**Kick-off: coaxial multirotor, 1000 mm class**

A regional water authority wants an industrial drone to inspect dams, weirs and dykes, and to carry instruments where its crews can't stand. It buys by open tender, so each point below is a clause that we must answer. Plan for 100 craft a year.

It is a coaxial multirotor with a tilting nose camera and a belly box.

- Payload: 3.5 kg in the box, which comes off without tools.
- Size: farthest motor axes 1,000 mm apart, within 5 percent. With propellers off, it stands in a van bay 1,200 x 1,200 x 650 mm high.
- Mass: at most 17 kg ready to fly, without payload.
- Hover: at least 10 minutes with full payload.
- Propellers: the crews hold 21 inch carbon ones with a 4 mm bore and two M3 screws 12 mm apart. We deliver without propellers.
- Supply: their chargers take 12-cell lithium packs of 44.4 V. Packs are changed in the field without tools.
- If one pack or its supply fails, the laden craft must still come down under control.
- A stop command must work without the autopilot, and the motors must be unable to start while people handle the craft.
- The camera looks from 10 degrees above the horizon to straight down.
- A laden landing at 8 g leaves nothing bent.
- The depots change a damaged arm with hand tools, without opening the fuselage.
- Light drizzle and spray must not stop a flight.

We are a small shop for light machined and plastic parts. No plastic piece may exceed our build chamber, 165 x 165 x 300 mm. Two fitters assemble everything, and at this volume a mould has to earn its place.

**Design reasoning**

**What has to be lifted, and by how many pods**

My mass budget comes to about 13 kg without payload: 3.2 kg of packs, 2.6 of motors, 2 of pods, 2 of arms, and the rest in frame, shells, gear and avionics. An aluminium frame may take that to 15 kg, so I size everything at 15 plus 3.5 kg, or 181 N.

Upper and lower rotor of a pod turn opposite ways, so each pod cancels its own torque and an odd number of pods is allowed. The pack failure clause settles the number. If each pack fed whole pods, losing one would tip the craft over. So one pack feeds all upper motors and the other all lower ones, and either set must hold the craft alone. A 21 inch propeller gives about 47 N at 4,500 rpm for 1.4 N m. Four pods on one pack give 4 x 47 = 188 N; even if the craft is 1.4 kg lighter it weighs 168 N, which leaves almost nothing for control. Six pods on a 1,050 mm circle stand 525 mm apart, and the propellers are 533 mm across. Five pods give 235 N against 181 N and fit: a front pair, a side pair and one on the tail. The nearest axes are 580 mm apart, so the discs clear by 47 mm.

The lower rotor works in the upper one's wash, and I count it at 70 percent. All ten then lift 47 x 5 x 1.7 = 400 N, just over twice the laden weight. In a hover each needs about 21 N on that scale: 0.64 N m at 3,030 rpm, or 203 W. Ten of them at 82 percent efficiency draw 2.5 kW, which is 28 A from each pack. With 80 percent of 7 Ah used, that lasts 12 minutes. I buy 6014 outrunners of 170 rpm/V, rated 0.9 N m with a 1.4 N m peak at 25 A, and drive the propellers directly.

**Two motors on one arm**

Controllers in the fuselage would send six phase leads through each arm and their heat into the hull. I put them in the pod, one on each face of a round carrier between the motors. Each arm then carries two supply pairs and two thin signal leads, all inside the tube.

From the top, the pod is a motor plate, a milled housing with a neck for the arm, the carrier on 30 mm standoffs, and a pylon on 20 mm ones with the lower motor hanging from it. Six ribs and three rings guard that motor's spinning can. Its propeller stub reaches through the guard and seats the propeller 10.5 mm below the ribs. At 3,000 a year, the ribs are the one stiff plastic part that may earn an injection mould; its price must first be set against sintering them. They are glass-filled nylon with 0.6 degrees of draft. The rings are laser-cut and bonded into their claws.

**Carrying an arm without a hinge**

Folding arms would add play and mass. With fixed ones the craft measures 1,042 x 1,078 x 567 mm, which the van bay takes, so I clamp them. The tubes are carbon, 30 x 27 mm. A pod's 80 N acts 300 mm beyond the clamp on the long arms: 24,000 N mm over 912 mm³ is 26 MPa.

At the root this becomes 80 x 0.362 = 29 N m. A single plate 46 mm wide would need over 5 mm of thickness to stay at half its yield. Two 2 mm decks 84 mm apart take the moment as 345 N in their planes, and the electronics get the space between them. Milled brackets stand between the decks. A slit block sits on the outside of each, located by two dowels. Four screws go in from outside, through lugs above and below the block, into threads in the bracket's 5 mm web. The block grips the tube with two pinch screws, and a third screw stops the tube from turning.

Carbon sheet would make lighter decks. I choose 6061 because it takes press-in nuts and we can laser it; carbon stays in reserve if the craft weighs over 17 kg.

**Standing under the lower propellers**

Legs under the pods are out, because the lower propellers turn there, 231 mm above the ground. The legs hang from two cross tubes under the lower deck and splay 26 degrees to skids 556 mm apart. They pass the front discs with about 40 mm to spare.

Laden, the mass lies toward the rear, so I give the rear legs 70 percent. At 8 g each takes 0.7 x 181 x 8 / 2 = 510 N. The lever from skid to saddle edge is 204 mm, and the 18 x 14 mm tube has 363 mm³: 287 MPa, against about 500 for 7075-T6. The rear saddles bolt through the feet of two trusses that stand between the decks, so the load reaches both. The lower deck should see about 170 MPa at its worst place, an estimate still to be tested.

**A skin that fits the chamber**

At 100 craft the shells are sintered PA12 with a 1.6 mm skin. The rear body is 322 mm long, so it is split into a mid and a tail hull, each under 165 mm long. The battery cover has to be one piece over both packs, 192 mm wide. Turned 45 degrees, it builds within a 160 mm square, 298 mm tall. Four quarter-turn wing studs hold it, and it lifts off over the antenna, which stays on the battery tray.

The belly box hangs on two 12 mm carbon rails. It snaps up to its lid on two catches, which hold it while two straps are drawn tight.

The camera head, about 80 g, carries its own micro servo. Even with its mass 20 mm off the axis it needs 0.08 x 9.81 x 0.02 = 0.016 N m, against 0.06 rated.

**Supply and stopping**

Each pack has its own 150 A plug, solid-state switch, fuse and power board, and the two rails share no power contact. At full thrust a rail carries about 90 A; the packs are rated for 140 A. A cut-off receiver with its own radio link opens both switches. A shorting plug under the keel holds them open on the ground, and an arming button must be pressed before they will close. The compass sits at the front of the upper deck, far from the supply leads, and feed and return run side by side.

**Putting it together**

The lower deck is the bench: trusses, electronics and brackets go on it, then the upper deck. The hulls come up from below. Each leg is bolted on by itself, and the saddles are drawn shut last with the craft standing level, through driver holes in the upper deck. The pods go on with their cups open, the 14 mm plugs are mated inside, and the upper motors close them. To change an arm, a fitter lifts the upper motor by four screws, pulls its phase plug and the two pod plugs, and undoes three screws at the root. The plugs pass through the tube. A damaged root block comes off by the four screws in its lugs.

**Against the clauses**

Two changes asked for below are not in the model yet. The motors' lean holds up its release; the larger box must precede the first delivery.

- Payload 3.5 kg: met for lift, missed for room. The box holds only about 0.9 litre, so that mass must be dense; bulky instruments need another box on the rails. At 3.9 kg per litre it would be denser than aluminium, so the box must grow, though not into the camera's view straight down; how far is to be worked out from the crews' instruments.
- Box off without tools: met.
- Motor axes: met, 1,032 mm. Van bay: met.
- Mass: not shown yet. Only about 1 kg is left under the 17 kg limit, and that on an estimate, so all parts and cables must be summed and the first craft weighed. The parts as drawn come nearer to 16 kg than to my budget of 13 to 15, which raises the loads above by about 5 percent.
- Hover: 11 to 12 minutes by calculation, to be tested in flight.
- Propeller fit: met, with a 3.98 mm pilot for the 4 mm bore and two M3 threads 12 mm apart.
- Build chamber: met, with about 2 mm to spare on the mid hull and the battery cover.
- Two fitters for 100 craft a year: open; the hours per craft are to be worked out from the assembly steps.
- 12-cell packs, changed without tools: met.
- One pack lost: the thrust is there, 235 N against 181 N. Each motor then works at 1.4 x 36 / 47 = 1.1 N m, above its 0.9 rating, so the craft has to land at once. Three rotors then turn one way and two the other, so holding the heading is to be tested. As drawn the clause is missed at 16 kg: to balance, the two must carry half of 191 N, 48 N each, and they give 47. The upper motors must lean about their arms against the surplus torque, the lower ones the other way; the angle is to be worked out.
- Stop without the autopilot: met. Safe handling: met. On a lost link the switches stay as they are in flight, which I prefer to a craft that drops. If they stayed so after a landing, the shorting plug would go in with the motors live. So while the link is lost, the cut-off receiver opens each switch once its rail has carried less than 3 A for 5 seconds: a hover takes 28 A, and the electronics alone take under 1 A. The status lamps go out with their rails, and the crews wait for that before they come near. With the link up the switches stay closed, because the autopilot starts through them before the rotors turn.
- Camera: met, 15 degrees up to 90 down. The camera's cradle has no front bar, because one would cross the picture near 67 degrees down. The cradle's stiffness without it is to be tested.
- 8 g landing: the cross tubes hold by calculation; legs, sockets, deck and nylon tees are to be tested.
- Arm change: met, though the plugs lie under the upper motor. The root block has lugs because screws from inside would mean opening the fuselage, and straight through the block they would meet its pinch screws.
- Drizzle: to be tested. The motors have no seals and the hull has open vents. I rely on varnish, potting, foam tape along the roof's seams and drains.

Two more weak spots are mine. Supply current may turn the compass by about 1.5 degrees in a hover and 5 at full thrust, to be measured. And with 1 kg of pod on a tube of 70 GPa, the long arms come out near 50 Hz, which is also the hover speed. That gets measured first; a stiffer lay-up is the remedy.

design.py (build123d, millimetres) builds the pieces and their assembly, and ends with product, the parts list, where each made piece names the folder of its shop programs. Its other words: bodies: what moves as one, the first standing still; joins: how the copies of a body hold; joints: a tree, each at 0 in the pose drawn; cables: drawn only; order: each copy with the way it comes from, and how far; show: about six seconds of the product at work; in_place: wound, tied or threaded where it sits; carries: the load of its use; yearly: how many are made in a year; spec: the ratings, loads, sizes and flows of such a product; drives: what moves each axis; tools: tool points with their payload; balances: it walks, flies, swims or balances. Part 1 of 4:

FILE: design.py
"""Coaxial industrial multirotor: five pods, ten motors, tilting nose camera, belly box. The nose points to -y, the craft's left is +x."""
import functools
import math

from build123d import *


# ---- Screws: ISO 261 pitches, ISO 273 clearance holes, pilots for thread-forming screws in nylon
PITCH = {3: 0.5, 4: 0.7, 5: 0.8}
CLEAR = {2.2: 2.6, 2.9: 3.3, 3: 3.4, 3.5: 3.9, 4: 4.5, 5: 5.5}
WELL_D = {2.2: 4.6, 3: 6.2}  # sunk seats for heads
PILOT = {2.2: 1.7, 2.9: 2.3, 3.5: 2.8}
INSERT_L = 8  # M4 brass heat-set inserts, in holes of d + 1
NUT_FLATS, NUT_H = 5.5, 2.4  # ISO 4032 M3
CLINCH_HOLE = 4.2  # M3 self-clinching nuts, under the decks
TUBE_PLAY = 0.1  # tube in a machined bore
PRINT_PLAY, PRINT_HOLE = 0.3, 0.4  # between sintered pieces; a sintered hole over the barrel that goes through it
LEAD_IN, EDGE_BREAK = 0.5, 0.3

# ---- Centre frame
ARM_Z, FRAME_Z, BAY_H = 390, 385, 84
DECK_T = 2
BAY_LOW, BAY_TOP = FRAME_Z - BAY_H / 2, FRAME_Z + BAY_H / 2
DECK_LOW, DECK_TOP = BAY_LOW - DECK_T, BAY_TOP + DECK_T
DECK_OUTLINE = [(0, -205), (50, -205), (68, -185), (68, -87), (74, -85), (74, -64), (78, -60), (78, 220), (64, 234), (0, 234)]  # left half
TRUSS_X, TRUSS_T, TRUSS_POST_YS = 68, 8, (-80, 31, 92)  # over the rear saddles, from the front brackets to the side ones
TRUSS_BAR, TRUSS_END, TRUSS_FOOT = 5, 14, 15  # width of its bars, length of its threaded ends, height of its foot
LOOM_WAY, RETURN_WAY, EDGING_WALL, EDGING_LIP = (0, -68, 52, 22), (0, 66, 16, 14), 1, 2  # cable windows: x, y, width, length
SERVICE_WINDOWS = [(46, -60, 22, 24), (33, 34, 54, 68), (34.5, 91, 51, 34), (0, 164.5, 126, 101)]  # fuses, plugs and power boards come out upward
LIGHTENING = [(0, -190, 36, 16), (30, -154, 32, 46), (0, -62, 26, 44), (48, -50, 14, 30), (36, -12, 40, 14), (36, 42, 30, 38), (32, 117, 42, 50), (32, 175, 42, 50)]  # in the lower deck
DRIVER_HOLE_D, WINDOW_R = 8, 4

# ---- Fuselage: corners of the facets on the left side
WALL, SKIN, SEAM, SHELL_R = 2, 1.6, 0.3, 3
NOSE_Y, STEP_Y, TAIL_Y = -290, -76, 246
SPLIT_Y, LID_Y = 84, -52  # where the rear hull is split, and where the battery cover begins
LID_NEST = Rot(0, 45, 0)  # the battery cover is built as it lies in the sintering chamber, across the diagonal
KEEL_Z, ROOF_Z, FRONT_SEAM_Z, REAR_SEAM_Z = 291, 494, 396, 427
FRONT_HALF, REAR_HALF, NOSE_HALF, KEEL_HALF = 80, 96, 45, 56
BROW, CROWN = (NOSE_HALF, NOSE_Y, 416), (NOSE_HALF, -174, ROOF_Z)
BROW_SIDE, CHEEK, SHOULDER = (58, -282, 417), (74, -241, 412), (FRONT_HALF, -205, 442)
TEMPLE_LOW, TEMPLE_TOP, EAVE = (76, -186, 451), (60, -191, 477), (66, -159, 483)
CHIN, JAW, CHINE, KEEL = (NOSE_HALF, NOSE_Y, 365), (74, -244, 350), (FRONT_HALF, -205, 321), (KEEL_HALF, -198, KEEL_Z)
ROOF_EDGE = (48, -150, ROOF_Z)
REAR_SECTION = [(KEEL_HALF, KEEL_Z), (FRONT_HALF, 321), (REAR_HALF, 352), (REAR_HALF, REAR_SEAM_Z), (78, 476), (58, ROOF_Z)]
STEP_BEVEL, TAIL_CORNER, TAIL_ROOF, TAIL_RISE = 7, 24, 14, (76, 47)
LIP, LAP = 4, 7  # lips of the hulls, and of the roof under its seals
SEAL_W, SEAL_T, SEAL_GAP, SEAL_LOW = 4, 1.5, 1, 434  # foam tape, squeezed by a third
LAP_OUT, LAP_IN = SKIN + SEAL_GAP, 2 * SKIN + SEAL_GAP
DRAIN_D, DRAIN_X, DRAIN_YS = 4, 52, (-90, -30, 150)  # in the keel
HULL_RIB_Y, HULL_RIB_H = SPLIT_Y + LIP + 1, 7  # along the narrow strip ahead of each side bracket
SHELL_BOSS_D, SHELL_BOSS_L = 8, 10
COVER_SCREW, COVER_FOOT_W, COVER_FOOT_T = (73, -40), 9, 3  # the mid cover's feet on the upper deck
STUD_Z, STUD_YS, STUD_SEAT_X, STUD_LUG_X, STUD_LUG_W = 436, (70, 205), 90, (80, 87), 14  # quarter-turn fasteners of the battery cover
STUD_D, STUD_L, STUD_HEAD, STUD_WING, STUD_WASHER = 6.35, 10.5, (11, 6), (16, 2.5, 8), (9.5, 0.5)
RECEPTACLE_D, RECEPTACLE_FLANGE, CAM_WIRE_D, CAM_WIRE_DEEP = 9, (12, 0.8), 1.4, 4.5
VENT_W, VENT_PITCH = 5, 14
UPPER_VENT = ((73, -137, 462), (80, -137, 441))
LOWER_VENT = ((63, -155, 300), (75, -155, 315))
TEMPLE_GROOVE, TEMPLE_GROOVE_DEEP = ((64.5, -255, 423), (67, -198, 462)), 6
CHEEK_SLOTS = [((63, -269, 405), (67.5, -257, 405)), ((61, -274, 376), (68, -256, 369))]
CANOPY_PIN_HOLE = (68, -151, 478)
COVER_PORTS = [(80.5, -60, 469), (78.5, -38, 474), (92.5, -40, 436), (79, 57, 473)]
COVER_CREASE, CREASE_W, CREASE_DEEP = [(82.5, -64, 464), (86, -24, 453.5), (95, -18, 430)], 0.8, 0.4
COVER_PANEL, COVER_PANEL_SIZE, COVER_PANEL_DEEP = (82.5, 12, 464), (46, 20), 2.5
HULL_PORT, HULL_WINDOW, HULL_WINDOW_SIZE = (REAR_HALF, -23, 370), (91, -18, 342), (34, 16)
HATCH_HALF, HATCH_FROM, HATCH_TO, HATCH_CORNER = 41, 20, 127, 5  # along the slope from the brow
HATCH_SCREWS = [(x, v) for x in (-34, 34) for v in (30, 113)]
HATCH_BOSS = (16.5, 13, 31.5, 37.5, 85, 8.5)  # half widths at foot and top; foot, crest and end along the slope; height
HATCH_NOTCH, BUTTON_V, HATCH_DIMPLE, HATCH_DIMPLE_D = (13, 14), 49, (37, 119), 3
HATCH_WAY_V, HATCH_WAY, HATCH_SEAL_W = 71, (56, 84, 6), 3  # the opening under it
ANTENNA_Y, ANTENNA_Z, ANTENNA_D, ANTENNA_H, ANTENNA_BASE, ANTENNA_BARREL = 102, ROOF_Z - 6, 4, 79, (9, 10), 11
ANTENNA_HOLE_D, ANTENNA_BOSS_D, SMA_FLATS, SMA_GRIP, SMA_PLUG_L = 12, 18, 8, 4.5, 18  # it stands on the battery tray, and the cover lifts off over it
SMA_D, BUTTON_D, PORT_D, CHIN_PLUG_D = 6.35, 12, 12, 8  # barrels of the panel fittings

# ---- Arms: where the axis crosses the shell, the flank's heading, the arm's skew from it, web stand-off, flange half width, tube length
ROOTS = {
    "front": dict(at=(FRONT_HALF, -144), heading=0, skew=-40, stand=46, flange=58, tube=280),
    "side": dict(at=(REAR_HALF, 138), heading=0, skew=15, stand=18, flange=45, tube=320),
    "tail": dict(at=(0, TAIL_Y), heading=90, skew=0, stand=18, flange=45, tube=280),
}
ARMS = [("front left", "front", 1), ("side left", "side", 1), ("tail", "tail", 1), ("side right", "side", -1), ("front right", "front", -1)]
ARM_D, ARM_BORE = 30, 27  # roll-wrapped carbon tube 30 x 27
BRACKET_W, BRACKET_WEB, BRACKET_WALL, BRACKET_R = 46, 5, 2, 5.5
FLANGE_GAP, FLANGE_T, FLANGE_EDGE, FLANGE_NOTCH, FLANGE_SCREW_Z = 0.2, 3, 7, 14, 33
BRACKET_FOOT_IN, BRACKET_FOOT_D, BRACKET_THREAD = 19, 9, 10
BRACKET_CABLE_D, STATUS_LAMP_Z, STATUS_LAMP_STUD = 24, 33, 5
BLOCK_L, BLOCK_LOW, BLOCK_TOP, BLOCK_EDGE = 62, -30, 22, 3
BLOCK_BOLT_Y, BLOCK_BOLT_Z, BLOCK_LUG_W, BLOCK_LUG_T = 13, 33, 8, 5  # the lugs pass beside the status lamp, and clear the way to the flange screws
DOWEL_D, DOWEL_L, DOWEL_Y, DOWEL_Z = 3, 8, 18.5, 11  # ISO 2338, both on one side of the slit
DOWEL_DRILL, DOWEL_PRESS, DOWEL_SLIP, DOWEL_DEEP = 2.8, 2.98, 3.03, 5
KEY_HOLE_D = 4.1  # in the arm tube, for the screws that clock it
BLOCK_PINCH_XS, BLOCK_PINCH_Z, BLOCK_PINCH_SEAT, BLOCK_PINCH_WELL, BLOCK_KEY_X = (22, 50), -23.5, 13, 8, 31
BLOCK_PANEL_X, BLOCK_PANEL_SIZE, BLOCK_PANEL_DEEP, BLOCK_PANEL_R = 28, (42, 36), 6, 3.5
BLOCK_POCKET, BLOCK_POCKET_DEEP = (16, 32), 11  # in the underside, between the pinch screws
ROOT_COVER_SIZE, ROOT_COVER_R, ROOT_COVER_T, ROOT_COVER_SCREW, ROOT_COVER_THREAD = (26, 34), 9, 2.5, 13, 4.5
SIGHT_HOLE_D = 12  # under the cover, to inspect the clamped tube
SLIT = 3

# ---- Pod, about the motor axis on the arm's centre line; +x points away from the fuselage
POD_D, POD_LOW, POD_TOP, POD_WALL, POD_FLOOR, POD_R = 83, -19, 34, 1.6, 2, 6.5
NECK_W, NECK_TOP, NECK_END, NECK_CHAMFER, NECK_CHAMFER_FROM = 36, 21, -76, 5, -50
COLLAR_D, COLLAR_END, TUBE_STOP, NECK_CABLE_D, NECK_KEY_X = 34, -88, -42, 24, -58
EAR_W, EAR_TOP, EAR_PINCH_XS, EAR_PINCH_Z, NECK_SLIT_END = 14, 28, (-59, -70), 24.5, -46  # under the cap
CAP_SCREW_X, CAP_SCREW_Y, CAP_BOSS_D, CAP_BOSS_LOW, CAP_BOSS_CORNER = -67, 18.5, 8, -13, 3
CAP_W, CAP_END, CAP_H, CAP_ROOM = 46, -80, 10, 30
PLATE_D, PLATE_T, PLATE_SCREW_R, PLATE_BOSS_D, POD_THREAD = 82, 2.5, 37.5, 8, 8
LAMP_W, LAMP_H, LAMP_R, LAMP_Z, LAMP_SEAT_X, LAMP_PAD_X, LAMP_T, LAMP_EDGE = 15, 34, 4, 4, 38.5, 36.5, 6, 1
LAMP_BOARD, LAMP_WALL, LAMP_ROOM, LAMP_WIRE_D = (11, 30, 1), 1.6, 3.5, 4
BLANK_Z, BLANK_BOSS_D, BLANK_THREAD = -13, 6, 4  # accessory threads, closed by red screws
STACK_R, STACK_UPPER, STACK_LOWER, SPACER_D = 31, 30, 20, 6
STANDOFF_STUDS, STANDOFF_THREAD = {STACK_UPPER: 8, STACK_LOWER: 6}, 9  # each is screwed into the one below
STACK_ANGLE, POD_FLOOR_HOLES, WIRE_WINDOW_R, WIRE_WINDOW_D = 45, ((14, 30), (-16, 20)), 24, 18
POD_PLUG_D, POD_SOCKET_Z, POD_SOCKET_L, POD_PLUG_L = 14, -15, 17, 10  # supply and throttle of one controller
CARRIER_D, CARRIER_H, CARRIER_WALL, CARRIER_FLOOR, CARRIER_THREAD, CARRIER_BOSS_D = 79, 26, 1.6, 2, 5, 7
CARRIER_Z = POD_LOW - STACK_UPPER - CARRIER_FLOOR
PYLON_FLANGE_D, PYLON_FLANGE_T, PYLON_NECK_D, PYLON_NECK_H, PYLON_FOOT_D, PYLON_RIM, PYLON_H = 69, 5, 42, 7, 68, 2, 20
PYLON_BORE, PYLON_FLOOR, PYLON_VENT_R, PYLON_VENT_D = 38.5, 4, 27.5, 9
PYLON_Z = CARRIER_Z - STACK_LOWER - PYLON_H
ESC_SIZE, ESC_HOLE, ESC_TAB_Y = (50, 30, 7), (21, 11), 26
PHASE_X, PHASE_SIZE, PHASE_SOCKET_H, PHASE_PLUG_H, PHASE_PITCH, LAMP_PLUG_X = 11, (9, 20), 8, 10, 5.5, 21  # MR60
RIBS, RIB_W, RIB_DRAFT, CAGE_SCREW_Z, LUG_W, LUG_T, LUG_WELL, LUG_WELL_L = 6, 4, 0.6, -37, 11, 4, 1, 18
LUG_R = CARRIER_D / 2 + LUG_T
RIB_OUTSIDE = [(LUG_R, CARRIER_Z), (45.5, -56), (45.5, -82), (59.5, -95), (59.5, -121), (38, -148.5)]  # radius, height
RIB_INSIDE = [(LUG_R - LUG_T, CARRIER_Z), (40.5, -57), (40.5, -84), (54.5, -97), (54.5, -119.5), (33, -147), (33, -148.5)]
CAGE_RINGS = {"Upper ring": (45, 51, -94), "Middle ring": (50, 55, -121), "Bottom ring": (31, 36, -146.5)}  # inner and outer radius, underside
RING_T, RING_PLAY, CLAW_DEEP, CLAW_JAW = 2.5, 0.15, 3, 2

# ---- Motor: outrunner 6014, from its mounting face; four M4 on a 30 circle
MOTOR_D, CAN_LOW, CAN_TOP, CROWN_TOP, CROWN_D, STUB_H, SPOKES = 69, 3, 23, 35, 32, 14, 8
STUB_FLANGE_D, STUB_FLANGE_T, STUB_BOLT_R, STUB_THREAD, STUB_PLAY, BELL_HUB_LOW = 30, 2.5, 12, 8, 0.05, 28  # sunk in the crown
STUB_SEAT = CROWN_TOP - STUB_FLANGE_T
PROP_PILOT_D, PROP_PILOT_H, PROP_BOLT_R = 3.98, 2, 6  # stock 18 to 22 inch carbon propellers: 4 bore, two M3 at 12
STUB_D, STUB_WAIST_D = 17, 14  # the seat is wider than the waist, for the two screws
LONG_STUB_H = 33  # the lower one reaches out of the cage, and seats its propeller 10.5 below the ribs
STUB_HEAD_L, STUB_BORE = 11, 10  # hollow behind its threads
MOTOR_BASE_D, MOTOR_BASE_T, MOTOR_HUB_D, MOTOR_HUB_H, MOTOR_BOLT_R = 58, 6, 22, 26, 15
STATOR_D, STATOR_LOW, STATOR_H, TEETH, MAGNETS = 60, 8.5, 14, 24, 22
MOTOR_SHAFT_D, BEARING_D, BEARING_W, BEARING_ZS = 8, 16, 5, (2.5, 21)  # 688 bearings
MOTOR_WIRE_R, MOTOR_WIRE_D, MOTOR_RELIEF_D = 14.5, 8, 14

# ---- Landing gear; lengths along a leg count from the skid's axis
SKID_X, FOOT_D, FOOT_L, FOOT_BORE_L, FOOT_R = 278, 48, 64, 54, 5
SKID_Z = FOOT_D / 2
SKID_FRONT, SKID_REAR, TEE_YS = -284, 208, (-138, 86)
SKID_FROM, SKID_L = SKID_FRONT + FOOT_L - FOOT_BORE_L, SKID_REAR - SKID_FRONT - 2 * (FOOT_L - FOOT_BORE_L)
LEG_D, LEG_BORE, LEG_FROM, LEG_L, SPLAY, RAKE = 25, 23, 16, 310, 26, 5.5  # carbon tube 25 x 23
CROSS_D, CROSS_WALL, CROSS_PAST, SADDLE_WALL = 18, 2, 8, 2.5
CROSS_Z = DECK_LOW - SADDLE_WALL - CROSS_D / 2
LEG_TO_PIN = (CROSS_Z - SKID_Z) / math.cos(math.radians(SPLAY)) / math.cos(math.radians(RAKE))
CROSS_PIN_X = SKID_X - LEG_TO_PIN * math.sin(math.radians(SPLAY))
CROSS_YS = [y + way * (CROSS_Z - SKID_Z) * math.tan(math.radians(RAKE)) for y, way in zip(TEE_YS, (1, -1))]
TEE_LEAN = math.degrees(math.asin(math.cos(math.radians(SPLAY)) * math.sin(math.radians(RAKE))))
SOCKET_D, SOCKET_BELOW, SOCKET_ABOVE, SOCKET_R, SOCKET_BOLT_PITCH, SOCKET_FLAT = 30, 79, 27, 8, 26, 14.3
SOCKET_FLOOR = LEG_FROM + LEG_L - LEG_TO_PIN
SOCKET_BORE, SOCKET_SPOT_D, PIN_HOLE_D, CROSS_BORE_PAST = LEG_D + 2 * TUBE_PLAY, 9, 4.1, CROSS_PAST + 0.05  # with the cross tube home, the pin holes are in line
CROSS_LEAD_IN = 1
TEE_RING_D, TEE_RING_L, TEE_D, TEE_TOP, SLEEVE_D, SLEEVE_TOP = 31, 32, 32, 48, 30, 96
TEE_SCREWS, TEE_CROSS_SCREWS, TEE_PAD_D, TEE_SEAT, TEE_NUT_SEAT = (25, 34, 43, 88), (38.5, 82), 8.5, 16.5, 15
TEE_GUSSET, TEE_GUSSET_W = [(10, 2), (15, 2), (16.5, 20), (13, 20)], 4
RING_SCREW_YS, RING_SCREW_R, RING_EAR_W, RING_EAR_H, RING_SLIT = (-11, 11), 15, 14, 7, 2  # the ring is a pinch clamp
SADDLE_XS, SADDLE_W, SADDLE_L, SADDLE_SCREW, SADDLE_CORNER, SADDLE_SLIT = (48, TRUSS_X), 12, 40, 14.5, 3, 1

# ---- Belly
RAIL_D, RAIL_BORE, RAIL_X, RAIL_FRONT, RAIL_L = 12, 10, 44, -221, 245  # carbon tube 12 x 10
HANGER_H, HANGER_W, HANGER_EAR, HANGER_SCREW, HANGER_SLIT = 17, 10, 19, 13, 1
HANGER_BORE = RAIL_D + TUBE_PLAY
RAIL_Z = KEEL_Z - HANGER_H / 2
KEEL_SCREW_X, HANGER_YS, KEEL_PLAIN_Y, CRADLE_HANGER_Y = RAIL_X - HANGER_SCREW, (-188, 4), -60, -215
KEEL_STANDOFF, LIMITER_D = 45, 6
KEEL_BOSS_H = DECK_LOW - KEEL_STANDOFF - KEEL_Z
BOX_W, BOX_L, BOX_Y, BOX_LOW, BOX_TOP, BOX_R, LID_T = 108, 160, -87, 210, 270, 10, 3
BOX_STRAP_YS, BOX_STRAP_W, STRAP_T, BOX_LATCH_ZS = (-121, -41), 7, 1.2, (246, 258)
BOX_PORT = (BOX_W / 2, -85, 251)
CATCH_X, CATCH_W, CATCH_T, CATCH_L, CATCH_BARB = 15, 16, 2, 18, 0.8  # one at each end of the lid; the box hangs on them while it is strapped
EYE_D, EYE_ROOT = 16, (3, 15)  # the lid is threaded on the rails, and stops against the hangers
BUMPER_D, BUMPER_Z, BUMPER_HALF = 5, 196, 44
SHUNT_Y, SHUNT_SIZE = 115, (14, 30)

# ---- Camera
PIVOT_Y, PIVOT_Z = -266, 321
POCKET_HALF, POCKET_BACK, POCKET_TOP = 38, -228, 363
CRADLE_HALF, CRADLE_BAR, CRADLE_LOW, CRADLE_BACK, CRADLE_SCREW_YS = 37.5, 7, 268, -222, (-272, -242)
HEAD_D, HEAD_W, HEAD_R, HEAD_SIDE, HEAD_FRONT, HEAD_NOSE_D = 50, 46, 10, 4, 22, 42
HEAD_SCREWS = [(15, 10), (15, -10)]
CHEEK_GAP, CHEEK_T, CHEEK_D = 0.5, 5, 24
HUB_D, HUB_FLANGE_D, HUB_FLANGE_T, HUB_SCREW_R = 9, 21, 2, 7.5
SPLINE_TEETH, SPLINE_TIP, SPLINE_ROOT, SPLINE_GRIP = 20, 4.8, 4.3, 0.04  # the micro servo's 20T output
HUB_X = HEAD_W / 2 + CHEEK_GAP + CHEEK_T
HUB_L = HUB_X - HEAD_W / 2 + HEAD_SIDE
HOOD_D, HOOD_L, HOOD_NECK_D, HOOD_FOOT_D, HOOD_FOOT, HOOD_EDGE = 40, 14, 32, 36, 1.8, 0.8
HOOD_STEPS = [(35, 3), (29, 6), (23, 8.5), (14.05, HOOD_L)]  # bore and depth from the mouth
HOOD_BACK = HEAD_FRONT - WALL - 0.2 - HOOD_FOOT
SERVO_CASE, SERVO_AXIS, SERVO_DOWN, SERVO_UP, SERVO_COLLAR, SERVO_EAR_T = (22.8, 12.2), 6.1, 15.9, 6.8, 4, 2.5  # micro servo
SERVO_EAR_HOLES, SERVO_LEAD_X, SERVO_LEAD_PORT = (-19.2, 8.6), -4, (-14, 345)
SERVO_X = -(HEAD_W / 2 - HEAD_SIDE - PRINT_PLAY - SERVO_UP - SERVO_COLLAR)
CHIN_PLUG, LEG_WIRE_PORT = (46, -227, 315), (-68, -122, 306)

# ---- Electrics
PACK_SIZE, PACK_Y, PACK_GAP, PACK_R, PACK_PLAY = (62, 240, 49), 116, 12, 5, 2
TRAY_FLOOR, TRAY_SKIN, TRAY_RIM, TRAY_SCREW_X, TRAY_SCREW_YS = 3.2, 0.8, 8, 73.5, (14, 212)
TRAY_WINDOWS = [(36, 22, 50, 36), (36, 78, 50, 60), (36, 146, 50, 60), (36, 201, 50, 34)]
TOWER_SIZE, TOWER_WAY, TOWER_TOP, COAX_WAY_D, COAX_COLLAR_D = (10, 26), 18, 3, 10, 12.5  # between the packs, for the antenna
PACK_HALF, PACK_Z = PACK_SIZE[0] + PACK_GAP / 2, DECK_TOP + TRAY_FLOOR
PACK_STRAP_YS, PACK_STRAP_W = (50, 188), 20
INLET_X, INLET_Y, INLET_SIZE, INLET_SCREW, INLET_PLUG_H = 36, -28, (16, 30), 21, 24  # AS150U panel socket
MAIN_LEAD_D = 6.5  # 8 AWG silicone
SWITCH_Y, SWITCH_SIZE, SWITCH_SCREW = 42, (44, 50, 14), 30
FUSE_Y, FUSE_PITCH, FUSE_PAD_H, FUSE_THREAD, FUSE_BLADE = -12, 30, 4, 9, (41, 12, 1)  # MIDI fuse, on the switch
REGULATOR_X, REGULATOR_Y, REGULATOR_SIZE, REGULATOR_SCREW = 48, -50, (18, 34, 10), 22
BOARD_SIZE, BOARD_X, BOARD_Y, BOARD_HOLE, BOARD_LIFT = (62, 136, 2), 32, 146, (26, 63), 6
BOARD_TOP = BAY_LOW + BOARD_LIFT + BOARD_SIZE[2]
OUTLET_YS, OUTLET_PINS, BOARD_INLET_Y, BOARD_INLET_PINS, PLUG_H = (-34, -22, -10, 2, 14), 7.2, -52, 14, 24  # XT60 out, AS150U in
BOARD_LEAD, BOARD_AUX, OUTLET_HOLE, BOARD_INLET_HOLE = (0, 62), (7, 26), 4.5, 7.2
PILOT_Y, PILOT_SIZE, PILOT_HOLE, DAMPER_AT, DAMPER_H, DAMPER_NECK = -140, (52, 84, 20), (20, 35), (35, 35), 10, 6
PILOT_Z = DECK_TOP + DAMPER_H + DECK_T
LOOM_PLUG, LOOM_PLUG_OUT, LOOM_PLUG_IN = (14, 44), 8, 5  # one in each end of the autopilot
MAST_X, MAST_H, GNSS_D, GNSS_H = 33, 25, 50, 14
COMPASS_Y, COMPASS_SIZE, COMPASS_SCREW = -220, (20, 28, 7), (10, -198)  # ahead of the upper deck, far from the supply leads
RADIOS = {"Control receiver": ((0, -140), (22, 40, 10)), "Video transmitter": ((0, -62), (36, 50, 16)), "Cut-off receiver": ((0, 8), (20, 30, 8))}
RADIO_TAB, STRIP_ANTENNA, STRIP_ANTENNA_Y = 5, (12, 80, 1.5), -25  # the cut-off receiver's antenna lies on the keel

X, Y, Z = Vector(1, 0, 0), Vector(0, 1, 0), Vector(0, 0, 1)
UP = (Align.CENTER, Align.CENTER, Align.MIN)
SIDES = (1, -1)


# ---------------------------------------------------------------- Features that many pieces share
def polar(r, angle, z=0):
    return Vector(r * math.cos(math.radians(angle)), r * math.sin(math.radians(angle)), z)


def boss(at, way, d, length, mode=Mode.ADD):
    with Locations(Plane(at, z_dir=way)):
        Cylinder(d / 2, length, align=UP, mode=mode)


def hole(at, way, d, depth):
    boss(at, way, d, depth, Mode.SUBTRACT)


def tapped(at, way, d, depth):
    """A blind thread, with its core drilled three pitches deeper."""
    hole(at, way, d, depth)
    hole(at, way, d - PITCH[d], depth + 3 * PITCH[d])


def block(xs, ys, zs, mode=Mode.ADD):
    with Locations((sum(xs) / 2, sum(ys) / 2, sum(zs) / 2)):
        Box(abs(xs[1] - xs[0]), abs(ys[1] - ys[0]), abs(zs[1] - zs[0]), mode=mode)


def corners(builder, inside):
    """The inside (or outside) corners of the sketch being drawn."""
    face, found = builder.faces()[0], []
    for corner in face.vertices():
        covered = sum(face.is_inside(Vector(corner) + polar(0.05, 10 * k + 3)) for k in range(36))
        if covered > 19 if inside else covered < 17:
            found.append(corner)
    return found


def rounded(plane, at, wide, high, r):
    with BuildSketch(plane) as sketch:
        with Locations(at):
            RectangleRounded(wide, high, r)
    return sketch.sketch


def turned(profile):
    """A solid of revolution about Z from (radius, height) points."""
    with BuildPart() as part:
        with BuildSketch(Plane.XZ):
            Polygon(*profile, align=None)
        revolve(axis=Axis.Z)
    return part.part


@functools.cache
def make_sleeve(outside, bore, length, start=0):
    """Rings, spacers, standoffs, inserts and plain tubes."""
    with BuildPart() as sleeve:
        boss(Z * start, Z, outside, length)
        hole(Z * start, Z, bore, length)
    return sleeve.part


def seat(at, way, x=None):
    """The place of a screw or fitting whose head bears at `at` and faces `way`."""
    return Location(Plane(Vector(at), x_dir=x, z_dir=Vector(way)))


def point(place, *at):
    return (place * Pos(*at)).position


def heading(place, way):
    return point(place, Vector(way)) - place.position


# ---------------------------------------------------------------- Stations
def flank(kind, side):
    """Where an arm crosses the shell, +x out of it. A right-hand bracket is the left one turned over."""
    root = ROOTS[kind]
    return Pos(0, 0, FRAME_Z) * Rot(0, 0 if side > 0 else 180, 0) * Pos(*root["at"]) * Rot(0, 0, root["heading"])


def web(kind):
    """The face of a bracket that takes the root block, in the bracket's coordinates."""
    return Rot(0, 0, ROOTS[kind]["skew"]) * Pos(ROOTS[kind]["stand"], 0)


def bracket_feet(kind):
    skew, y = math.radians(ROOTS[kind]["skew"]), BRACKET_W / 2 - BRACKET_WALL + BRACKET_FOOT_D / 2
    return [(-BRACKET_FOOT_IN, s * y / math.cos(skew) - BRACKET_FOOT_IN * math.tan(skew)) for s in SIDES]


def flange_screws(kind):
    return [(s * (ROOTS[kind]["flange"] - FLANGE_EDGE), t * FLANGE_SCREW_Z) for s in SIDES for t in SIDES]


FLANKS = [flank(kind, side) for _, kind, side in ARMS]
WEBS = [place * web(kind) for place, (_, kind, _) in zip(FLANKS, ARMS)]
BLOCKS = [seat(place.position + Z * (ARM_Z - FRAME_Z), Z, heading(place, X)) for place in WEBS]
PODS = [place * Pos(ROOTS[kind]["tube"] - TUBE_STOP, 0) for place, (_, kind, _) in zip(BLOCKS, ARMS)]
FEET = [point(place, *at) for place, (_, kind, _) in zip(FLANKS, ARMS) for at in bracket_feet(kind)]
POSTS = [(s * TRUSS_X, y) for y in TRUSS_POST_YS for s in SIDES]
DECK_SCREWS = [(p.X, p.Y) for p in FEET] + POSTS
KEEL_STANDOFFS = [(s * KEEL_SCREW_X, y) for y in (*HANGER_YS, KEEL_PLAIN_Y) for s in SIDES]
SADDLES = [(s * x, y) for x, y in zip(SADDLE_XS, CROSS_YS) for s in SIDES]
SADDLE_SCREWS = [(x, y + s * SADDLE_SCREW) for x, y in SADDLES for s in SIDES]
BOARD_SCREWS = [(s * BOARD_X + a * BOARD_HOLE[0], BOARD_Y + b * BOARD_HOLE[1]) for s in SIDES for a in SIDES for b in SIDES]
RADIO_SCREWS = [(x, y + s * (size[1] / 2 + RADIO_TAB)) for (x, y), size in RADIOS.values() for s in SIDES]
SWITCH_SCREWS = [(s * INLET_X, SWITCH_Y + t * SWITCH_SCREW) for s in SIDES for t in SIDES]
REGULATOR_SCREWS = [(s * REGULATOR_X, REGULATOR_Y + t * REGULATOR_SCREW) for s in SIDES for t in SIDES]
MODULE_SCREWS = RADIO_SCREWS + SWITCH_SCREWS + REGULATOR_SCREWS
FUSE_SCREWS = [(s * FUSE_PITCH / 2, FUSE_Y) for s in SIDES]
INLET_SCREWS = [(s * INLET_X + t * INLET_SCREW, INLET_Y) for s in SIDES for t in SIDES]
COVER_SCREWS, COMPASS_SCREWS, MASTS = [[(s * x, y) for s in SIDES] for x, y in (COVER_SCREW, COMPASS_SCREW, (MAST_X, 0))]
TRAY_SCREWS = [(s * TRAY_SCREW_X, y) for y in TRAY_SCREW_YS for s in SIDES]
LOWER_CLINCHES, UPPER_CLINCHES = BOARD_SCREWS + MODULE_SCREWS, INLET_SCREWS + TRAY_SCREWS + COVER_SCREWS + COMPASS_SCREWS
DAMPERS = [(s * DAMPER_AT[0], t * DAMPER_AT[1]) for s in SIDES for t in SIDES]
PILOT_SCREWS = [(s * PILOT_HOLE[0], t * PILOT_HOLE[1]) for s in SIDES for t in SIDES]
BLOCK_BOLTS = [(s * BLOCK_BOLT_Y, t * BLOCK_BOLT_Z) for s in SIDES for t in SIDES]
DOWELS = [(DOWEL_Y, t * DOWEL_Z + FRAME_Z - ARM_Z) for t in SIDES]
DOWEL_HOLES = [(s * DOWEL_Y, t * DOWEL_Z) for s in SIDES for t in SIDES]  # a bracket serves either way up
MOTOR_BOLTS = [polar(MOTOR_BOLT_R, 90 * k) for k in range(4)]
STUB_BOLTS = [polar(STUB_BOLT_R, 90 * k) for k in range(4)]
PROP_BOLTS = [polar(PROP_BOLT_R, 45 + 180 * k) for k in range(2)]
PYLON_VENTS = [polar(PYLON_VENT_R, 90 * k + s * 30) for k in range(4) for s in SIDES]
STACK_BOLTS = [polar(STACK_R, 90 * k) for k in range(4)]
PLATE_BOLTS = [polar(PLATE_SCREW_R, STACK_ANGLE + 90 * k) for k in range(4)]
WIRE_WINDOWS = [polar(WIRE_WINDOW_R, STACK_ANGLE + s * 90) for s in SIDES]
POD_FLOOR_WAYS = [(polar(r, STACK_ANGLE), d) for r, d in POD_FLOOR_HOLES]
MOTOR_WIRE = polar(MOTOR_WIRE_R, STACK_ANGLE)
ESC_BOLTS = [point(Rot(0, 0, STACK_ANGLE), s * ESC_HOLE[0], s * ESC_HOLE[1]) for s in SIDES]
RIB_ANGLES = [(k + 0.5) * 360 / RIBS for k in range(RIBS)]


# ---------------------------------------------------------------- Fuselage shells
def facet(a, b, c):
    """The plane through three corners, facing out of the fuselage."""
    a, b, c = Vector(a), Vector(b), Vector(c)
    out = (b - a).cross(c - a).normalized()
    return Plane(a, z_dir=out if out.dot(a - Vector(0, -100, FRAME_Z)) > 0 else -out)


def along(a, b, way):
    return facet(a, b, Vector(a) + way)


SLOPE = Plane((0, *BROW[1:]), x_dir=X, z_dir=along(BROW, CROWN, X).z_dir)
TEMPLE, CHEEK_FACET, UPPER_FLANK = facet(BROW_SIDE, CHEEK, TEMPLE_LOW), along(BROW_SIDE, CHEEK, Z), along(EAVE, SHOULDER, Y)
CHIN_FACET, JAW_FACET, BILGE = along(CHIN, KEEL, X), facet(CHIN, JAW, KEEL), along(CHINE, KEEL, Y)
ROOF, KEEL_FACET = Plane(Z * ROOF_Z, z_dir=Z), Plane(Z * KEEL_Z, z_dir=-Z)
REAR_SIDES = [along((a[0], 0, a[1]), (b[0], 0, b[1]), Y) for a, b in zip(REAR_SECTION, REAR_SECTION[1:])]
LEAN = REAR_SIDES[3]
FACETS = {
    "front": [Plane(Y * NOSE_Y, z_dir=-Y), SLOPE, ROOF, KEEL_FACET, CHIN_FACET, Plane(X * FRONT_HALF, z_dir=X), Plane(Y * 0, z_dir=Y),
              along(BROW, BROW_SIDE, Z), CHEEK_FACET, along(CHEEK, SHOULDER, Z), facet(BROW, CROWN, BROW_SIDE), TEMPLE,
              facet(TEMPLE_TOP, TEMPLE_LOW, EAVE), UPPER_FLANK, along(EAVE, ROOF_EDGE, Y), JAW_FACET, BILGE],
    "rear": [Plane(Y * (STEP_Y + SEAM), z_dir=-Y), Plane(Y * TAIL_Y, z_dir=Y), ROOF, KEEL_FACET, *REAR_SIDES,
             Plane((REAR_HALF, STEP_Y + STEP_BEVEL, 0), z_dir=(STEP_BEVEL, FRONT_HALF - REAR_HALF, 0)),
             along((REAR_HALF, TAIL_Y - TAIL_CORNER, 0), (REAR_HALF - TAIL_CORNER, TAIL_Y, 0), Z),
             along((0, TAIL_Y - TAIL_ROOF, ROOF_Z), (0, TAIL_Y, ROOF_Z - TAIL_ROOF), X),
             along((0, TAIL_Y - TAIL_RISE[0], KEEL_Z), (0, TAIL_Y, KEEL_Z + TAIL_RISE[1]), X)],
}
FAR = 700


@functools.cache
def hull_form(end, inset=0.0):
    """The faceted body of the front or the rear, drawn in by `inset`."""
    with BuildPart() as form:
        block((0, FAR), (-FAR, FAR), (0, FAR))
        for plane in FACETS[end]:
            split(bisect_by=plane.offset(-inset), keep=Keep.BOTTOM)
        mirror(about=Plane.YZ)
    return form.part


@functools.cache
def hull_skin(end):
    """That body with its creases softened, hollowed to one wall."""
    with BuildPart() as skin:
        if end == "front":
            add(hull_form(end))
            fillet(skin.edges(), SHELL_R)
        else:
            with BuildSketch(Plane.XZ) as section:
                Polygon(*REAR_SECTION, *[(-x, z) for x, z in REAR_SECTION[::-1]], align=None)
                fillet(section.vertices(), 2 * SHELL_R)
            extrude(amount=FAR, both=True)
            for plane in FACETS[end]:
                if abs(plane.z_dir.Y) > 0.1:
                    split(bisect_by=plane, keep=Keep.BOTTOM)
                    split(bisect_by=Plane(plane.origin - X * 2 * plane.origin.X, z_dir=plane.z_dir - X * 2 * plane.z_dir.X), keep=Keep.BOTTOM)
        add(hull_form(end, SKIN), mode=Mode.SUBTRACT)
        if end == "rear":
            with Locations(Y * WALL * 2):
                add(portion(hull_form("front", LAP_IN), (STEP_Y - 10, STEP_Y + 10), (0, FAR)), mode=Mode.SUBTRACT)  # way through the step
    return skin.part


def portion(body, ys, zs):
    with BuildPart() as part:
        add(body)
        block((-FAR, FAR), ys, zs, Mode.INTERSECT)
    return part.part


def lining(end, inset, ys, zs, inner=2 * SKIN + SEAM):
    """A band inside the wall, for a lip that laps under the next shell."""
    with BuildPart() as band:
        add(portion(hull_form(end, inset), ys, zs))
        add(hull_form(end, inner), mode=Mode.SUBTRACT)
    return band.part


def slots(plane, runs, width, depth, height=3):
    """Cutters for round-ended slots in a facet, on both sides of the fuselage."""
    with BuildPart() as cutters:
        for a, b in runs:
            a, b = plane.to_local_coords(Vector(a)), plane.to_local_coords(Vector(b))
            with BuildSketch(plane.offset(height)):
                with Locations(((a.X + b.X) / 2, (a.Y + b.Y) / 2)):
                    SlotCenterToCenter(math.hypot(b.X - a.X, b.Y - a.Y), width, rotation=math.degrees(math.atan2(b.Y - a.Y, b.X - a.X)))
            extrude(amount=-height - depth)
        mirror(about=Plane.YZ)
    return cutters.part


def louvres(first):
    return [tuple(Vector(p) + Y * VENT_PITCH * k for p in first) for k in range(3)]


def ports(centres, length=5):
    return [(Vector(p) - Y * length / 2, Vector(p) + Y * length / 2) for p in centres]


def root_openings(kinds, ys, zs):
    """Notches for the brackets that pass this shell, and bosses for their flange screws."""
    for place, (_, kind, _) in zip(FLANKS, ARMS):
        if kind not in kinds:
            continue
        with Locations(place):
            Box(4 * LIP, 2 * (ROOTS[kind]["flange"] - FLANGE_NOTCH), BAY_H + 2 * DECK_T + 1, mode=Mode.SUBTRACT)
        for y, z in flange_screws(kind):
            at, inward = point(place, 0, y, z), heading(place, -X)
            if zs[0] < at.Z < zs[1] and ys[0] < at.Y <= ys[1] + 0.1:
                boss(at - inward * FLANGE_GAP, inward, SHELL_BOSS_D, SHELL_BOSS_L + FLANGE_GAP)
                hole(at - inward, inward, PILOT[3.5], SHELL_BOSS_L + 2)


def keel_bosses(ys):
    for x, y in KEEL_STANDOFFS:
        if ys[0] < y < ys[1]:
            boss((x, y, KEEL_Z + 1), Z, 12, KEEL_BOSS_H - 1)
            hole((x, y, KEEL_Z), Z, LIMITER_D + PRINT_PLAY if y in HANGER_YS else CLEAR[4], KEEL_BOSS_H)


def drains(ys):
    for y in DRAIN_YS:
        if ys[0] < y < ys[1]:
            for s in SIDES:
                hole((s * DRAIN_X, y, KEEL_Z), Z, DRAIN_D, WALL)


def hatch_way(plane, grow=0):
    return rounded(plane, (0, HATCH_WAY_V), HATCH_WAY[0] + 2 * grow, HATCH_WAY[1] + 2 * grow, HATCH_WAY[2] + grow)


def cross_tube_holes(y):
    hole((-FAR / 2, y, CROSS_Z), X, CROSS_D + 1.5, FAR)


@functools.cache
def make_canopy():
    span = ((-FAR, STEP_Y), (FRONT_SEAM_Z + SEAM, FAR))
    with BuildPart() as backing:  # behind the hatch and the temple grooves
        with BuildSketch(SLOPE):
            with Locations((0, (HATCH_FROM + HATCH_TO) / 2 + 2)):
                Rectangle(2 * HATCH_HALF + 6, HATCH_TO - HATCH_FROM + 12)
        extrude(amount=-2 * WALL - 1)
        add(slots(TEMPLE, [TEMPLE_GROOVE], VENT_W + 1 + 2 * WALL, TEMPLE_GROOVE_DEEP + WALL))
        add(hull_form("front", WALL / 2), mode=Mode.INTERSECT)
    with BuildPart() as canopy:
        add(portion(hull_skin("front"), *span))
        add(backing.part)
        with BuildSketch(SLOPE.offset(1)):
            add(hatch_outline())
            offset(amount=SEAM + 0.2)
            with Locations((0, HATCH_TO - 2)):
                RectangleRounded(*HATCH_NOTCH, 2)
        extrude(amount=-WALL - 1, mode=Mode.SUBTRACT)
        extrude(hatch_way(SLOPE), amount=-4 * WALL, mode=Mode.SUBTRACT)
        extrude(hatch_way(SLOPE, HATCH_SEAL_W + 1), amount=-WALL - SEAL_GAP, mode=Mode.SUBTRACT)  # rebate for the seal
        for x, v in HATCH_SCREWS:
            at = SLOPE.from_local_coords((x, v, -WALL))
            boss(at, -SLOPE.z_dir, 7, 9)
            hole(at, -SLOPE.z_dir, PILOT[2.9], 10)
        add(slots(TEMPLE, [TEMPLE_GROOVE], VENT_W + 1, TEMPLE_GROOVE_DEEP), mode=Mode.SUBTRACT)
        add(slots(UPPER_FLANK, louvres(UPPER_VENT), VENT_W, 2 * WALL), mode=Mode.SUBTRACT)
        add(slots(CHEEK_FACET, CHEEK_SLOTS[:1], VENT_W, 2 * WALL), mode=Mode.SUBTRACT)
        add(slots(UPPER_FLANK, ports([CANOPY_PIN_HOLE], 0.5), 3, 2 * WALL), mode=Mode.SUBTRACT)
        root_openings(["front"], *span)
    return canopy.part


def hatch_outline():
    with BuildSketch() as outline:
        with Locations((0, (HATCH_FROM + HATCH_TO) / 2)):
            Rectangle(2 * HATCH_HALF, HATCH_TO - HATCH_FROM)
        chamfer(outline.vertices(), HATCH_CORNER)
    return outline.sketch


BOSS_TOP = Plane((0, HATCH_BOSS[3], HATCH_BOSS[5]), x_dir=X, z_dir=(0, HATCH_BOSS[5], HATCH_BOSS[4] - HATCH_BOSS[3]))
BUTTON = Location(BOSS_TOP) * Pos(0, BUTTON_V - HATCH_BOSS[3], -1.5)


@functools.cache
def make_hatch():
    foot, top, start, crest, end, high = HATCH_BOSS
    with BuildPart() as wedge:
        with BuildSketch(Plane.YZ):
            Polygon((start, -1), (end, -1), (end, 0), (crest, high), (start, 0), align=None)
        extrude(amount=foot, both=True)
        for s in SIDES:
            split(bisect_by=Plane((s * foot, start, 0), z_dir=(s * high, high * (foot - top) / (end - start), foot - top)), keep=Keep.BOTTOM)
    with BuildPart() as hatch:
        extrude(hatch_outline(), amount=-WALL)
        add(wedge.part)
        with BuildSketch(Plane(BUTTON)):
            RectangleRounded(18, 17, 3)
        extrude(amount=5, mode=Mode.SUBTRACT)
        hole(BUTTON.position, -BOSS_TOP.z_dir, BUTTON_D + PRINT_HOLE, 12)
        hole(point(BUTTON, 0, 0, -3), -BOSS_TOP.z_dir, 21, 12)  # room for the button's nut
        with BuildSketch():
            with Locations((0, HATCH_TO - 2)):
                RectangleRounded(*HATCH_NOTCH, 2)
            with Locations(*HATCH_SCREWS):
                Circle(CLEAR[2.9] / 2)
        extrude(amount=-WALL, mode=Mode.SUBTRACT)
        for s in SIDES:
            hole((s * HATCH_DIMPLE[0], HATCH_DIMPLE[1], 0), -Z, HATCH_DIMPLE_D, WALL / 2)
    return hatch.part


def on_facet(plane, at):
    return Vector(at) - plane.z_dir * plane.z_dir.dot(Vector(at) - plane.origin)


@functools.cache
def make_front_hull():
    span = ((-FAR, STEP_Y), (0, FRONT_SEAM_Z))
    with BuildPart() as recess:
        block((-POCKET_HALF - WALL, POCKET_HALF + WALL), (-FAR, POCKET_BACK + WALL), (0, POCKET_TOP + WALL))
        add(hull_form("front", WALL / 2), mode=Mode.INTERSECT)
    with BuildPart() as hull:
        add(portion(hull_skin("front"), *span))
        add(lining("front", WALL / 2, (-FAR, SHOULDER[1]), (FRONT_SEAM_Z - LIP, FRONT_SEAM_Z)))
        add(lining("front", SKIN + SEAM, (-FAR, SHOULDER[1]), (FRONT_SEAM_Z, FRONT_SEAM_Z + LIP)))
        add(recess.part)
        block((-POCKET_HALF, POCKET_HALF), (-FAR, POCKET_BACK), (0, POCKET_TOP), Mode.SUBTRACT)
        for at in CRADLE_SCREWS:
            hole(at, -Z, CLEAR[2.9], WALL)
        add(slots(BILGE, louvres(LOWER_VENT), VENT_W, 2 * WALL), mode=Mode.SUBTRACT)
        add(slots(CHEEK_FACET, CHEEK_SLOTS[1:], VENT_W - 1, 2 * WALL), mode=Mode.SUBTRACT)
        hole(on_facet(CHIN_FACET, CHIN_PLUG) + CHIN_FACET.z_dir, -CHIN_FACET.z_dir, CHIN_PLUG_D + PRINT_HOLE, 2 * WALL + 1)
        hole(Vector(LEG_WIRE_PORT) - X * 10, X, 5, 20)
        hole((SERVO_LEAD_PORT[0], POCKET_BACK, SERVO_LEAD_PORT[1]), Y, 6, WALL)
        root_openings(["front"], *span)
        keel_bosses(span[0])
        drains(span[0])
        cross_tube_holes(CROSS_YS[0])
    return hull.part


def cover_lugs(ys):
    """Lugs that rise behind the battery cover, with holes for its receptacles."""
    for s in SIDES:
        for y in STUD_YS:
            if ys[0] < y < ys[1]:
                across = (y - STUD_LUG_W / 2, y + STUD_LUG_W / 2)
                block((s * STUD_LUG_X[0], s * (REAR_HALF - 1)), across, (REAR_SEAM_Z - 5, REAR_SEAM_Z))
                block((s * STUD_LUG_X[0], s * STUD_LUG_X[1]), across, (REAR_SEAM_Z, STUD_Z + STUD_LUG_W / 2))
                hole((s * STUD_LUG_X[1], y, STUD_Z), X * -s, RECEPTACLE_D, 10)


def cover_wells():
    """Sunk seats for the battery cover's studs, with room behind for the washers that keep them captive."""
    for s in SIDES:
        for y in STUD_YS:
            with BuildPart(mode=Mode.PRIVATE) as pad:
                block((s * STUD_LUG_X[1], s * REAR_HALF), (y - 8, y + 8), (STUD_Z - 7.5, STUD_Z + 14))
                add(hull_form("rear", WALL / 2), mode=Mode.INTERSECT)
            add(pad.part)
            hole((s * STUD_SEAT_X, y, STUD_Z), X * s, STUD_HEAD[0] + 2 * PRINT_PLAY, 10)
            hole((s * STUD_SEAT_X, y, STUD_Z), X * -s, STUD_D + PRINT_HOLE, 4)
            hole((s * STUD_LUG_X[1], y, STUD_Z), X * s, STUD_WASHER[0] + PRINT_HOLE, STUD_WASHER[1] + PRINT_PLAY)


def cover_marks():
    """The ports and the crease in the leaning flanks."""
    add(slots(LEAN, ports(COVER_PORTS), VENT_W, 2 * WALL), mode=Mode.SUBTRACT)
    for run in zip(COVER_CREASE, COVER_CREASE[1:]):
        add(slots(LEAN, [run], CREASE_W, CREASE_DEEP), mode=Mode.SUBTRACT)


@functools.cache
def make_mid_hull():
    span, upstand = ((-FAR, SPLIT_Y), (0, REAR_SEAM_Z)), (LID_Y, STUD_YS[0] - STUD_LUG_W)
    with BuildPart() as windows:
        extrude(rounded(Plane(on_facet(REAR_SIDES[1], HULL_WINDOW), x_dir=Y, z_dir=REAR_SIDES[1].z_dir), (0, 0), *HULL_WINDOW_SIZE, 4), amount=WALL, both=True)
        mirror(about=Plane.YZ)
    with BuildPart() as hull:
        add(portion(hull_skin("rear"), *span))
        add(lining("rear", WALL / 2, (SPLIT_Y - LIP, SPLIT_Y), (0, REAR_SEAM_Z - 6)))
        add(lining("rear", SKIN + SEAM, (SPLIT_Y, SPLIT_Y + LIP - 1), (0, REAR_SEAM_Z - 6)))
        add(lining("rear", WALL / 2, upstand, (REAR_SEAM_Z - LIP, REAR_SEAM_Z)))
        add(lining("rear", SKIN + SEAM, upstand, (REAR_SEAM_Z, REAR_SEAM_Z + LIP)))
        cover_lugs(span[0])
        keel_bosses((STEP_Y, SPLIT_Y))
        drains((STEP_Y, SPLIT_Y))
        add(windows.part, mode=Mode.SUBTRACT)
        cross_tube_holes(CROSS_YS[1])
        add(slots(REAR_SIDES[2], ports([HULL_PORT], 7), VENT_W, 2 * WALL), mode=Mode.SUBTRACT)
    return hull.part

@functools.cache
def make_tail_hull():
    span = ((SPLIT_Y + SEAM, TAIL_Y), (0, REAR_SEAM_Z))
    with BuildPart() as hull:
        add(portion(hull_skin("rear"), *span))
        add(lining("rear", WALL / 2, (HULL_RIB_Y, HULL_RIB_Y + WALL), (CHINE[2] - HULL_RIB_H, REAR_SEAM_Z), HULL_RIB_H))
        cover_lugs(span[0])
        drains(span[0])
        root_openings(["side", "tail"], *span)
        with Locations((0, SHUNT_Y, KEEL_Z)):
            Box(SHUNT_SIZE[0] + PRINT_PLAY, SHUNT_SIZE[1] + PRINT_PLAY, 4 * WALL, mode=Mode.SUBTRACT)
        for s in SIDES:
            at = (0, SHUNT_Y + s * (SHUNT_SIZE[1] / 2 + 6), KEEL_Z)
            boss(at, Z, 7, 9)
            hole(at, Z, PILOT[2.9], 9)
    return hull.part


@functools.cache
def make_mid_cover():
    """The fixed hoop at the step. Its lips carry the seals of canopy and battery cover, and lead the water off to the flanks."""
    high, (x, y) = (SEAL_LOW - 1, FAR), COVER_SCREW
    with BuildPart() as feet:
        block((x - COVER_FOOT_W / 2, REAR_HALF), (STEP_Y + STEP_BEVEL + 2, LID_Y - 2), (DECK_TOP, DECK_TOP + COVER_FOOT_T))
        block((x - COVER_FOOT_W / 2, x + COVER_FOOT_W / 2), (LID_Y - 2, y + COVER_FOOT_W / 2), (DECK_TOP, DECK_TOP + COVER_FOOT_T))
        hole((x, y, DECK_TOP), Z, CLEAR[3], COVER_FOOT_T)
        mirror(about=Plane.YZ)
        add(hull_form("rear", WALL / 2), mode=Mode.INTERSECT)
    with BuildPart() as cover:
        add(portion(hull_skin("rear"), (-FAR, LID_Y), (REAR_SEAM_Z + SEAM, FAR)))
        add(lining("front", LAP_OUT, (STEP_Y - LAP, STEP_Y + SEAM), high, LAP_IN))
        add(lining("rear", WALL / 2, (LID_Y - 2, LID_Y), high, LAP_IN))
        add(lining("rear", LAP_OUT, (LID_Y, LID_Y + LAP), high, LAP_IN))
        add(feet.part)
        cover_marks()
    return cover.part


@functools.cache
def make_roof_seal(end):
    middle = STEP_Y - LAP / 2 if end == "front" else LID_Y + LAP / 2
    return lining(end, LAP_OUT - SEAL_T, (middle - SEAL_W / 2, middle + SEAL_W / 2), (SEAL_LOW, FAR), LAP_OUT)


@functools.cache
def make_hatch_seal():
    floor = Plane.XY.offset(-WALL - SEAL_GAP)
    with BuildPart() as seal:
        extrude(hatch_way(floor, HATCH_SEAL_W + 0.2), amount=SEAL_T)
        extrude(hatch_way(floor, 0.2), amount=SEAL_T, mode=Mode.SUBTRACT)
    return seal.part


def battery_lid():
    """One lid over both packs, their straps and their plugs."""
    span = ((LID_Y + SEAM, TAIL_Y), (REAR_SEAM_Z + SEAM, FAR))
    panel = Plane(on_facet(LEAN, COVER_PANEL), x_dir=Y, z_dir=LEAN.z_dir)
    with BuildPart() as backing:
        with BuildSketch(panel):
            RectangleRounded(COVER_PANEL_SIZE[0] + 2 * WALL, COVER_PANEL_SIZE[1] + 2 * WALL, 2 + WALL)
        extrude(amount=-COVER_PANEL_DEEP - SKIN)
        mirror(about=Plane.YZ)
        add(hull_form("rear", WALL / 2), mode=Mode.INTERSECT)
    with BuildPart() as recess:
        with BuildSketch(panel.offset(1)):
            RectangleRounded(*COVER_PANEL_SIZE, 2)
        extrude(amount=-COVER_PANEL_DEEP - 1)
        with BuildSketch(panel.offset(-1)):
            with Locations((-2, -2)):
                RectangleRounded(COVER_PANEL_SIZE[0] - 12, COVER_PANEL_SIZE[1] - 11, 1)
        extrude(amount=-COVER_PANEL_DEEP, mode=Mode.SUBTRACT)  # the grip pad that stands in it
        mirror(about=Plane.YZ)
    with BuildPart() as cover:
        add(portion(hull_skin("rear"), *span))
        add(backing.part)
        add(recess.part, mode=Mode.SUBTRACT)
        cover_wells()
        cover_marks()
        root_openings(["side", "tail"], *span)
        boss((0, ANTENNA_Y, ROOF_Z - SKIN), -Z, ANTENNA_BOSS_D, WALL)
        hole((0, ANTENNA_Y, ROOF_Z), -Z, ANTENNA_HOLE_D, 2 * WALL)
    return cover.part


@functools.cache
def make_battery_cover():
    lid = battery_lid()
    with BuildPart() as cover:
        with Locations(LID_NEST):
            add(lid)
    return cover.part


CRADLE_SCREWS = [(s * (CRADLE_HALF - CRADLE_BAR / 2), y, POCKET_TOP + WALL) for s in SIDES for y in CRADLE_SCREW_YS]


# ---------------------------------------------------------------- Centre frame
def deck_outline():
    """Both decks: the body's plan, with an ear that closes each bracket's channel."""
    with BuildSketch() as deck:
        Polygon(*DECK_OUTLINE[1:-1], *[(-x, y) for x, y in DECK_OUTLINE[-2:0:-1]], align=None)
        for place, face, (_, kind, _) in zip(FLANKS, WEBS, ARMS):
            neck = ROOTS[kind]["flange"] - FLANGE_NOTCH - 0.5
            with Locations(seat((place.position.X, place.position.Y, 0), Z, heading(place, X))):
                with Locations((FLANGE_GAP + FLANGE_T, 0)):
                    Rectangle(BRACKET_FOOT_IN + 10, 2 * neck, align=(Align.MAX, Align.CENTER))
            with Locations(seat((face.position.X, face.position.Y, 0), Z, heading(face, X))):
                Rectangle(ROOTS[kind]["stand"] + 45, BRACKET_W, align=(Align.MAX, Align.CENTER))
        with Locations(*[(p.X, p.Y) for p in FEET]):
            Circle(6.5)
    return deck.sketch


def deck_holes(places, d):
    with Locations(*places):
        Circle(d / 2, mode=Mode.SUBTRACT)


def deck_windows(*windows):
    for x, y, w, l in windows:
        with Locations(*{(s * x, y) for s in SIDES}):
            RectangleRounded(w, l, min(WINDOW_R, w / 3), mode=Mode.SUBTRACT)


@functools.cache
def make_lower_deck():
    with BuildPart() as deck:
        with BuildSketch():
            add(deck_outline())
            deck_holes(DECK_SCREWS + KEEL_STANDOFFS + SADDLE_SCREWS, CLEAR[4])
            deck_holes(LOWER_CLINCHES, CLINCH_HOLE)
            deck_windows(RETURN_WAY, *LIGHTENING)
        extrude(amount=DECK_T)
    return deck.part


@functools.cache
def make_upper_deck():
    with BuildPart() as deck:
        with BuildSketch():
            add(deck_outline())
            deck_holes(DECK_SCREWS, CLEAR[4])
            deck_holes(UPPER_CLINCHES, CLINCH_HOLE)
            deck_holes([(x, PILOT_Y + y) for x, y in DAMPERS], DAMPER_NECK)
            deck_holes(SADDLE_SCREWS[:4] + SADDLE_SCREWS[4::2] + RADIO_SCREWS[2:4], DRIVER_HOLE_D)  # over the screws of the saddles and the video transmitter
            deck_holes([(0, ANTENNA_Y)], COAX_COLLAR_D + 0.5)
            deck_windows(LOOM_WAY, (0, PILOT_Y - 2, 46, 76), *SERVICE_WINDOWS)
            with Locations(*[(s * INLET_X, INLET_Y) for s in SIDES]):
                Rectangle(INLET_SIZE[1] + 0.4, INLET_SIZE[0] + 0.4, mode=Mode.SUBTRACT)
            deck_windows(*[(PACK_HALF + 1, y, 3, PACK_STRAP_W + 3) for y in PACK_STRAP_YS])
        extrude(amount=DECK_T)
    return deck.part


@functools.cache
def truss_blank():
    """Three posts from deck to deck, a foot that stands on the rear saddle, and a strut to the front. Its x runs along the fuselage."""
    front, middle, rear = TRUSS_POST_YS
    with BuildPart() as truss:
        with BuildSketch():
            with Locations(*[(y, BAY_H / 2) for y in TRUSS_POST_YS]):
                Rectangle(TRUSS_BAR, BAY_H)
            with Locations(*[(y, z) for y in TRUSS_POST_YS for z in (TRUSS_END / 2, BAY_H - TRUSS_END / 2)]):
                Rectangle(TRUSS_T, TRUSS_END)
            with Locations((middle - TRUSS_T / 2, 0)):
                Rectangle(rear - middle + TRUSS_T, TRUSS_FOOT, align=(Align.MIN, Align.MIN))
            top, toe = Vector(front, BAY_H - TRUSS_END / 2), Vector(middle, TRUSS_FOOT / 2 - 2)
            with Locations((top + toe) / 2):
                Rectangle((toe - top).length, TRUSS_BAR, rotation=math.degrees(math.atan2(toe.Y - top.Y, toe.X - top.X)))
        extrude(amount=TRUSS_T)
    return truss.part


@functools.cache
def make_deck_truss():
    with BuildPart() as truss:
        add(truss_blank())
        for y in TRUSS_POST_YS:
            tapped((y, 0, TRUSS_T / 2), Y, 4, BRACKET_THREAD)
            tapped((y, BAY_H, TRUSS_T / 2), -Y, 4, BRACKET_THREAD)
        for s in SIDES:
            hole((CROSS_YS[1] + s * SADDLE_SCREW, 0, TRUSS_T / 2), Y, CLEAR[4], TRUSS_FOOT)
    return truss.part


@functools.cache
def bracket_section(kind):
    """Web, two walls that end in screw bosses, and the flanges that lie on the shell."""
    root, skew = ROOTS[kind], math.radians(ROOTS[kind]["skew"])
    foot_y = BRACKET_W / 2 - BRACKET_WALL + BRACKET_FOOT_D / 2
    with BuildSketch() as section:
        with Locations((FLANGE_GAP + FLANGE_T / 2, 0)):
            Rectangle(FLANGE_T, 2 * root["flange"])
        with Locations(web(kind)):
            Rectangle(FAR, BRACKET_W - 2 * BRACKET_WALL, mode=Mode.SUBTRACT)
            Rectangle(BRACKET_WEB, BRACKET_W, align=(Align.MAX, Align.CENTER))
            for s in SIDES:
                with Locations((0, s * (BRACKET_W - BRACKET_WALL) / 2)):
                    Rectangle(root["stand"] + (BRACKET_FOOT_IN - s * foot_y * math.sin(skew)) / math.cos(skew), BRACKET_WALL, align=(Align.MAX, Align.CENTER))
        with Locations(*bracket_feet(kind)):
            Circle(BRACKET_FOOT_D / 2)
        fillet(corners(section, inside=True), BRACKET_R)
    return section.sketch
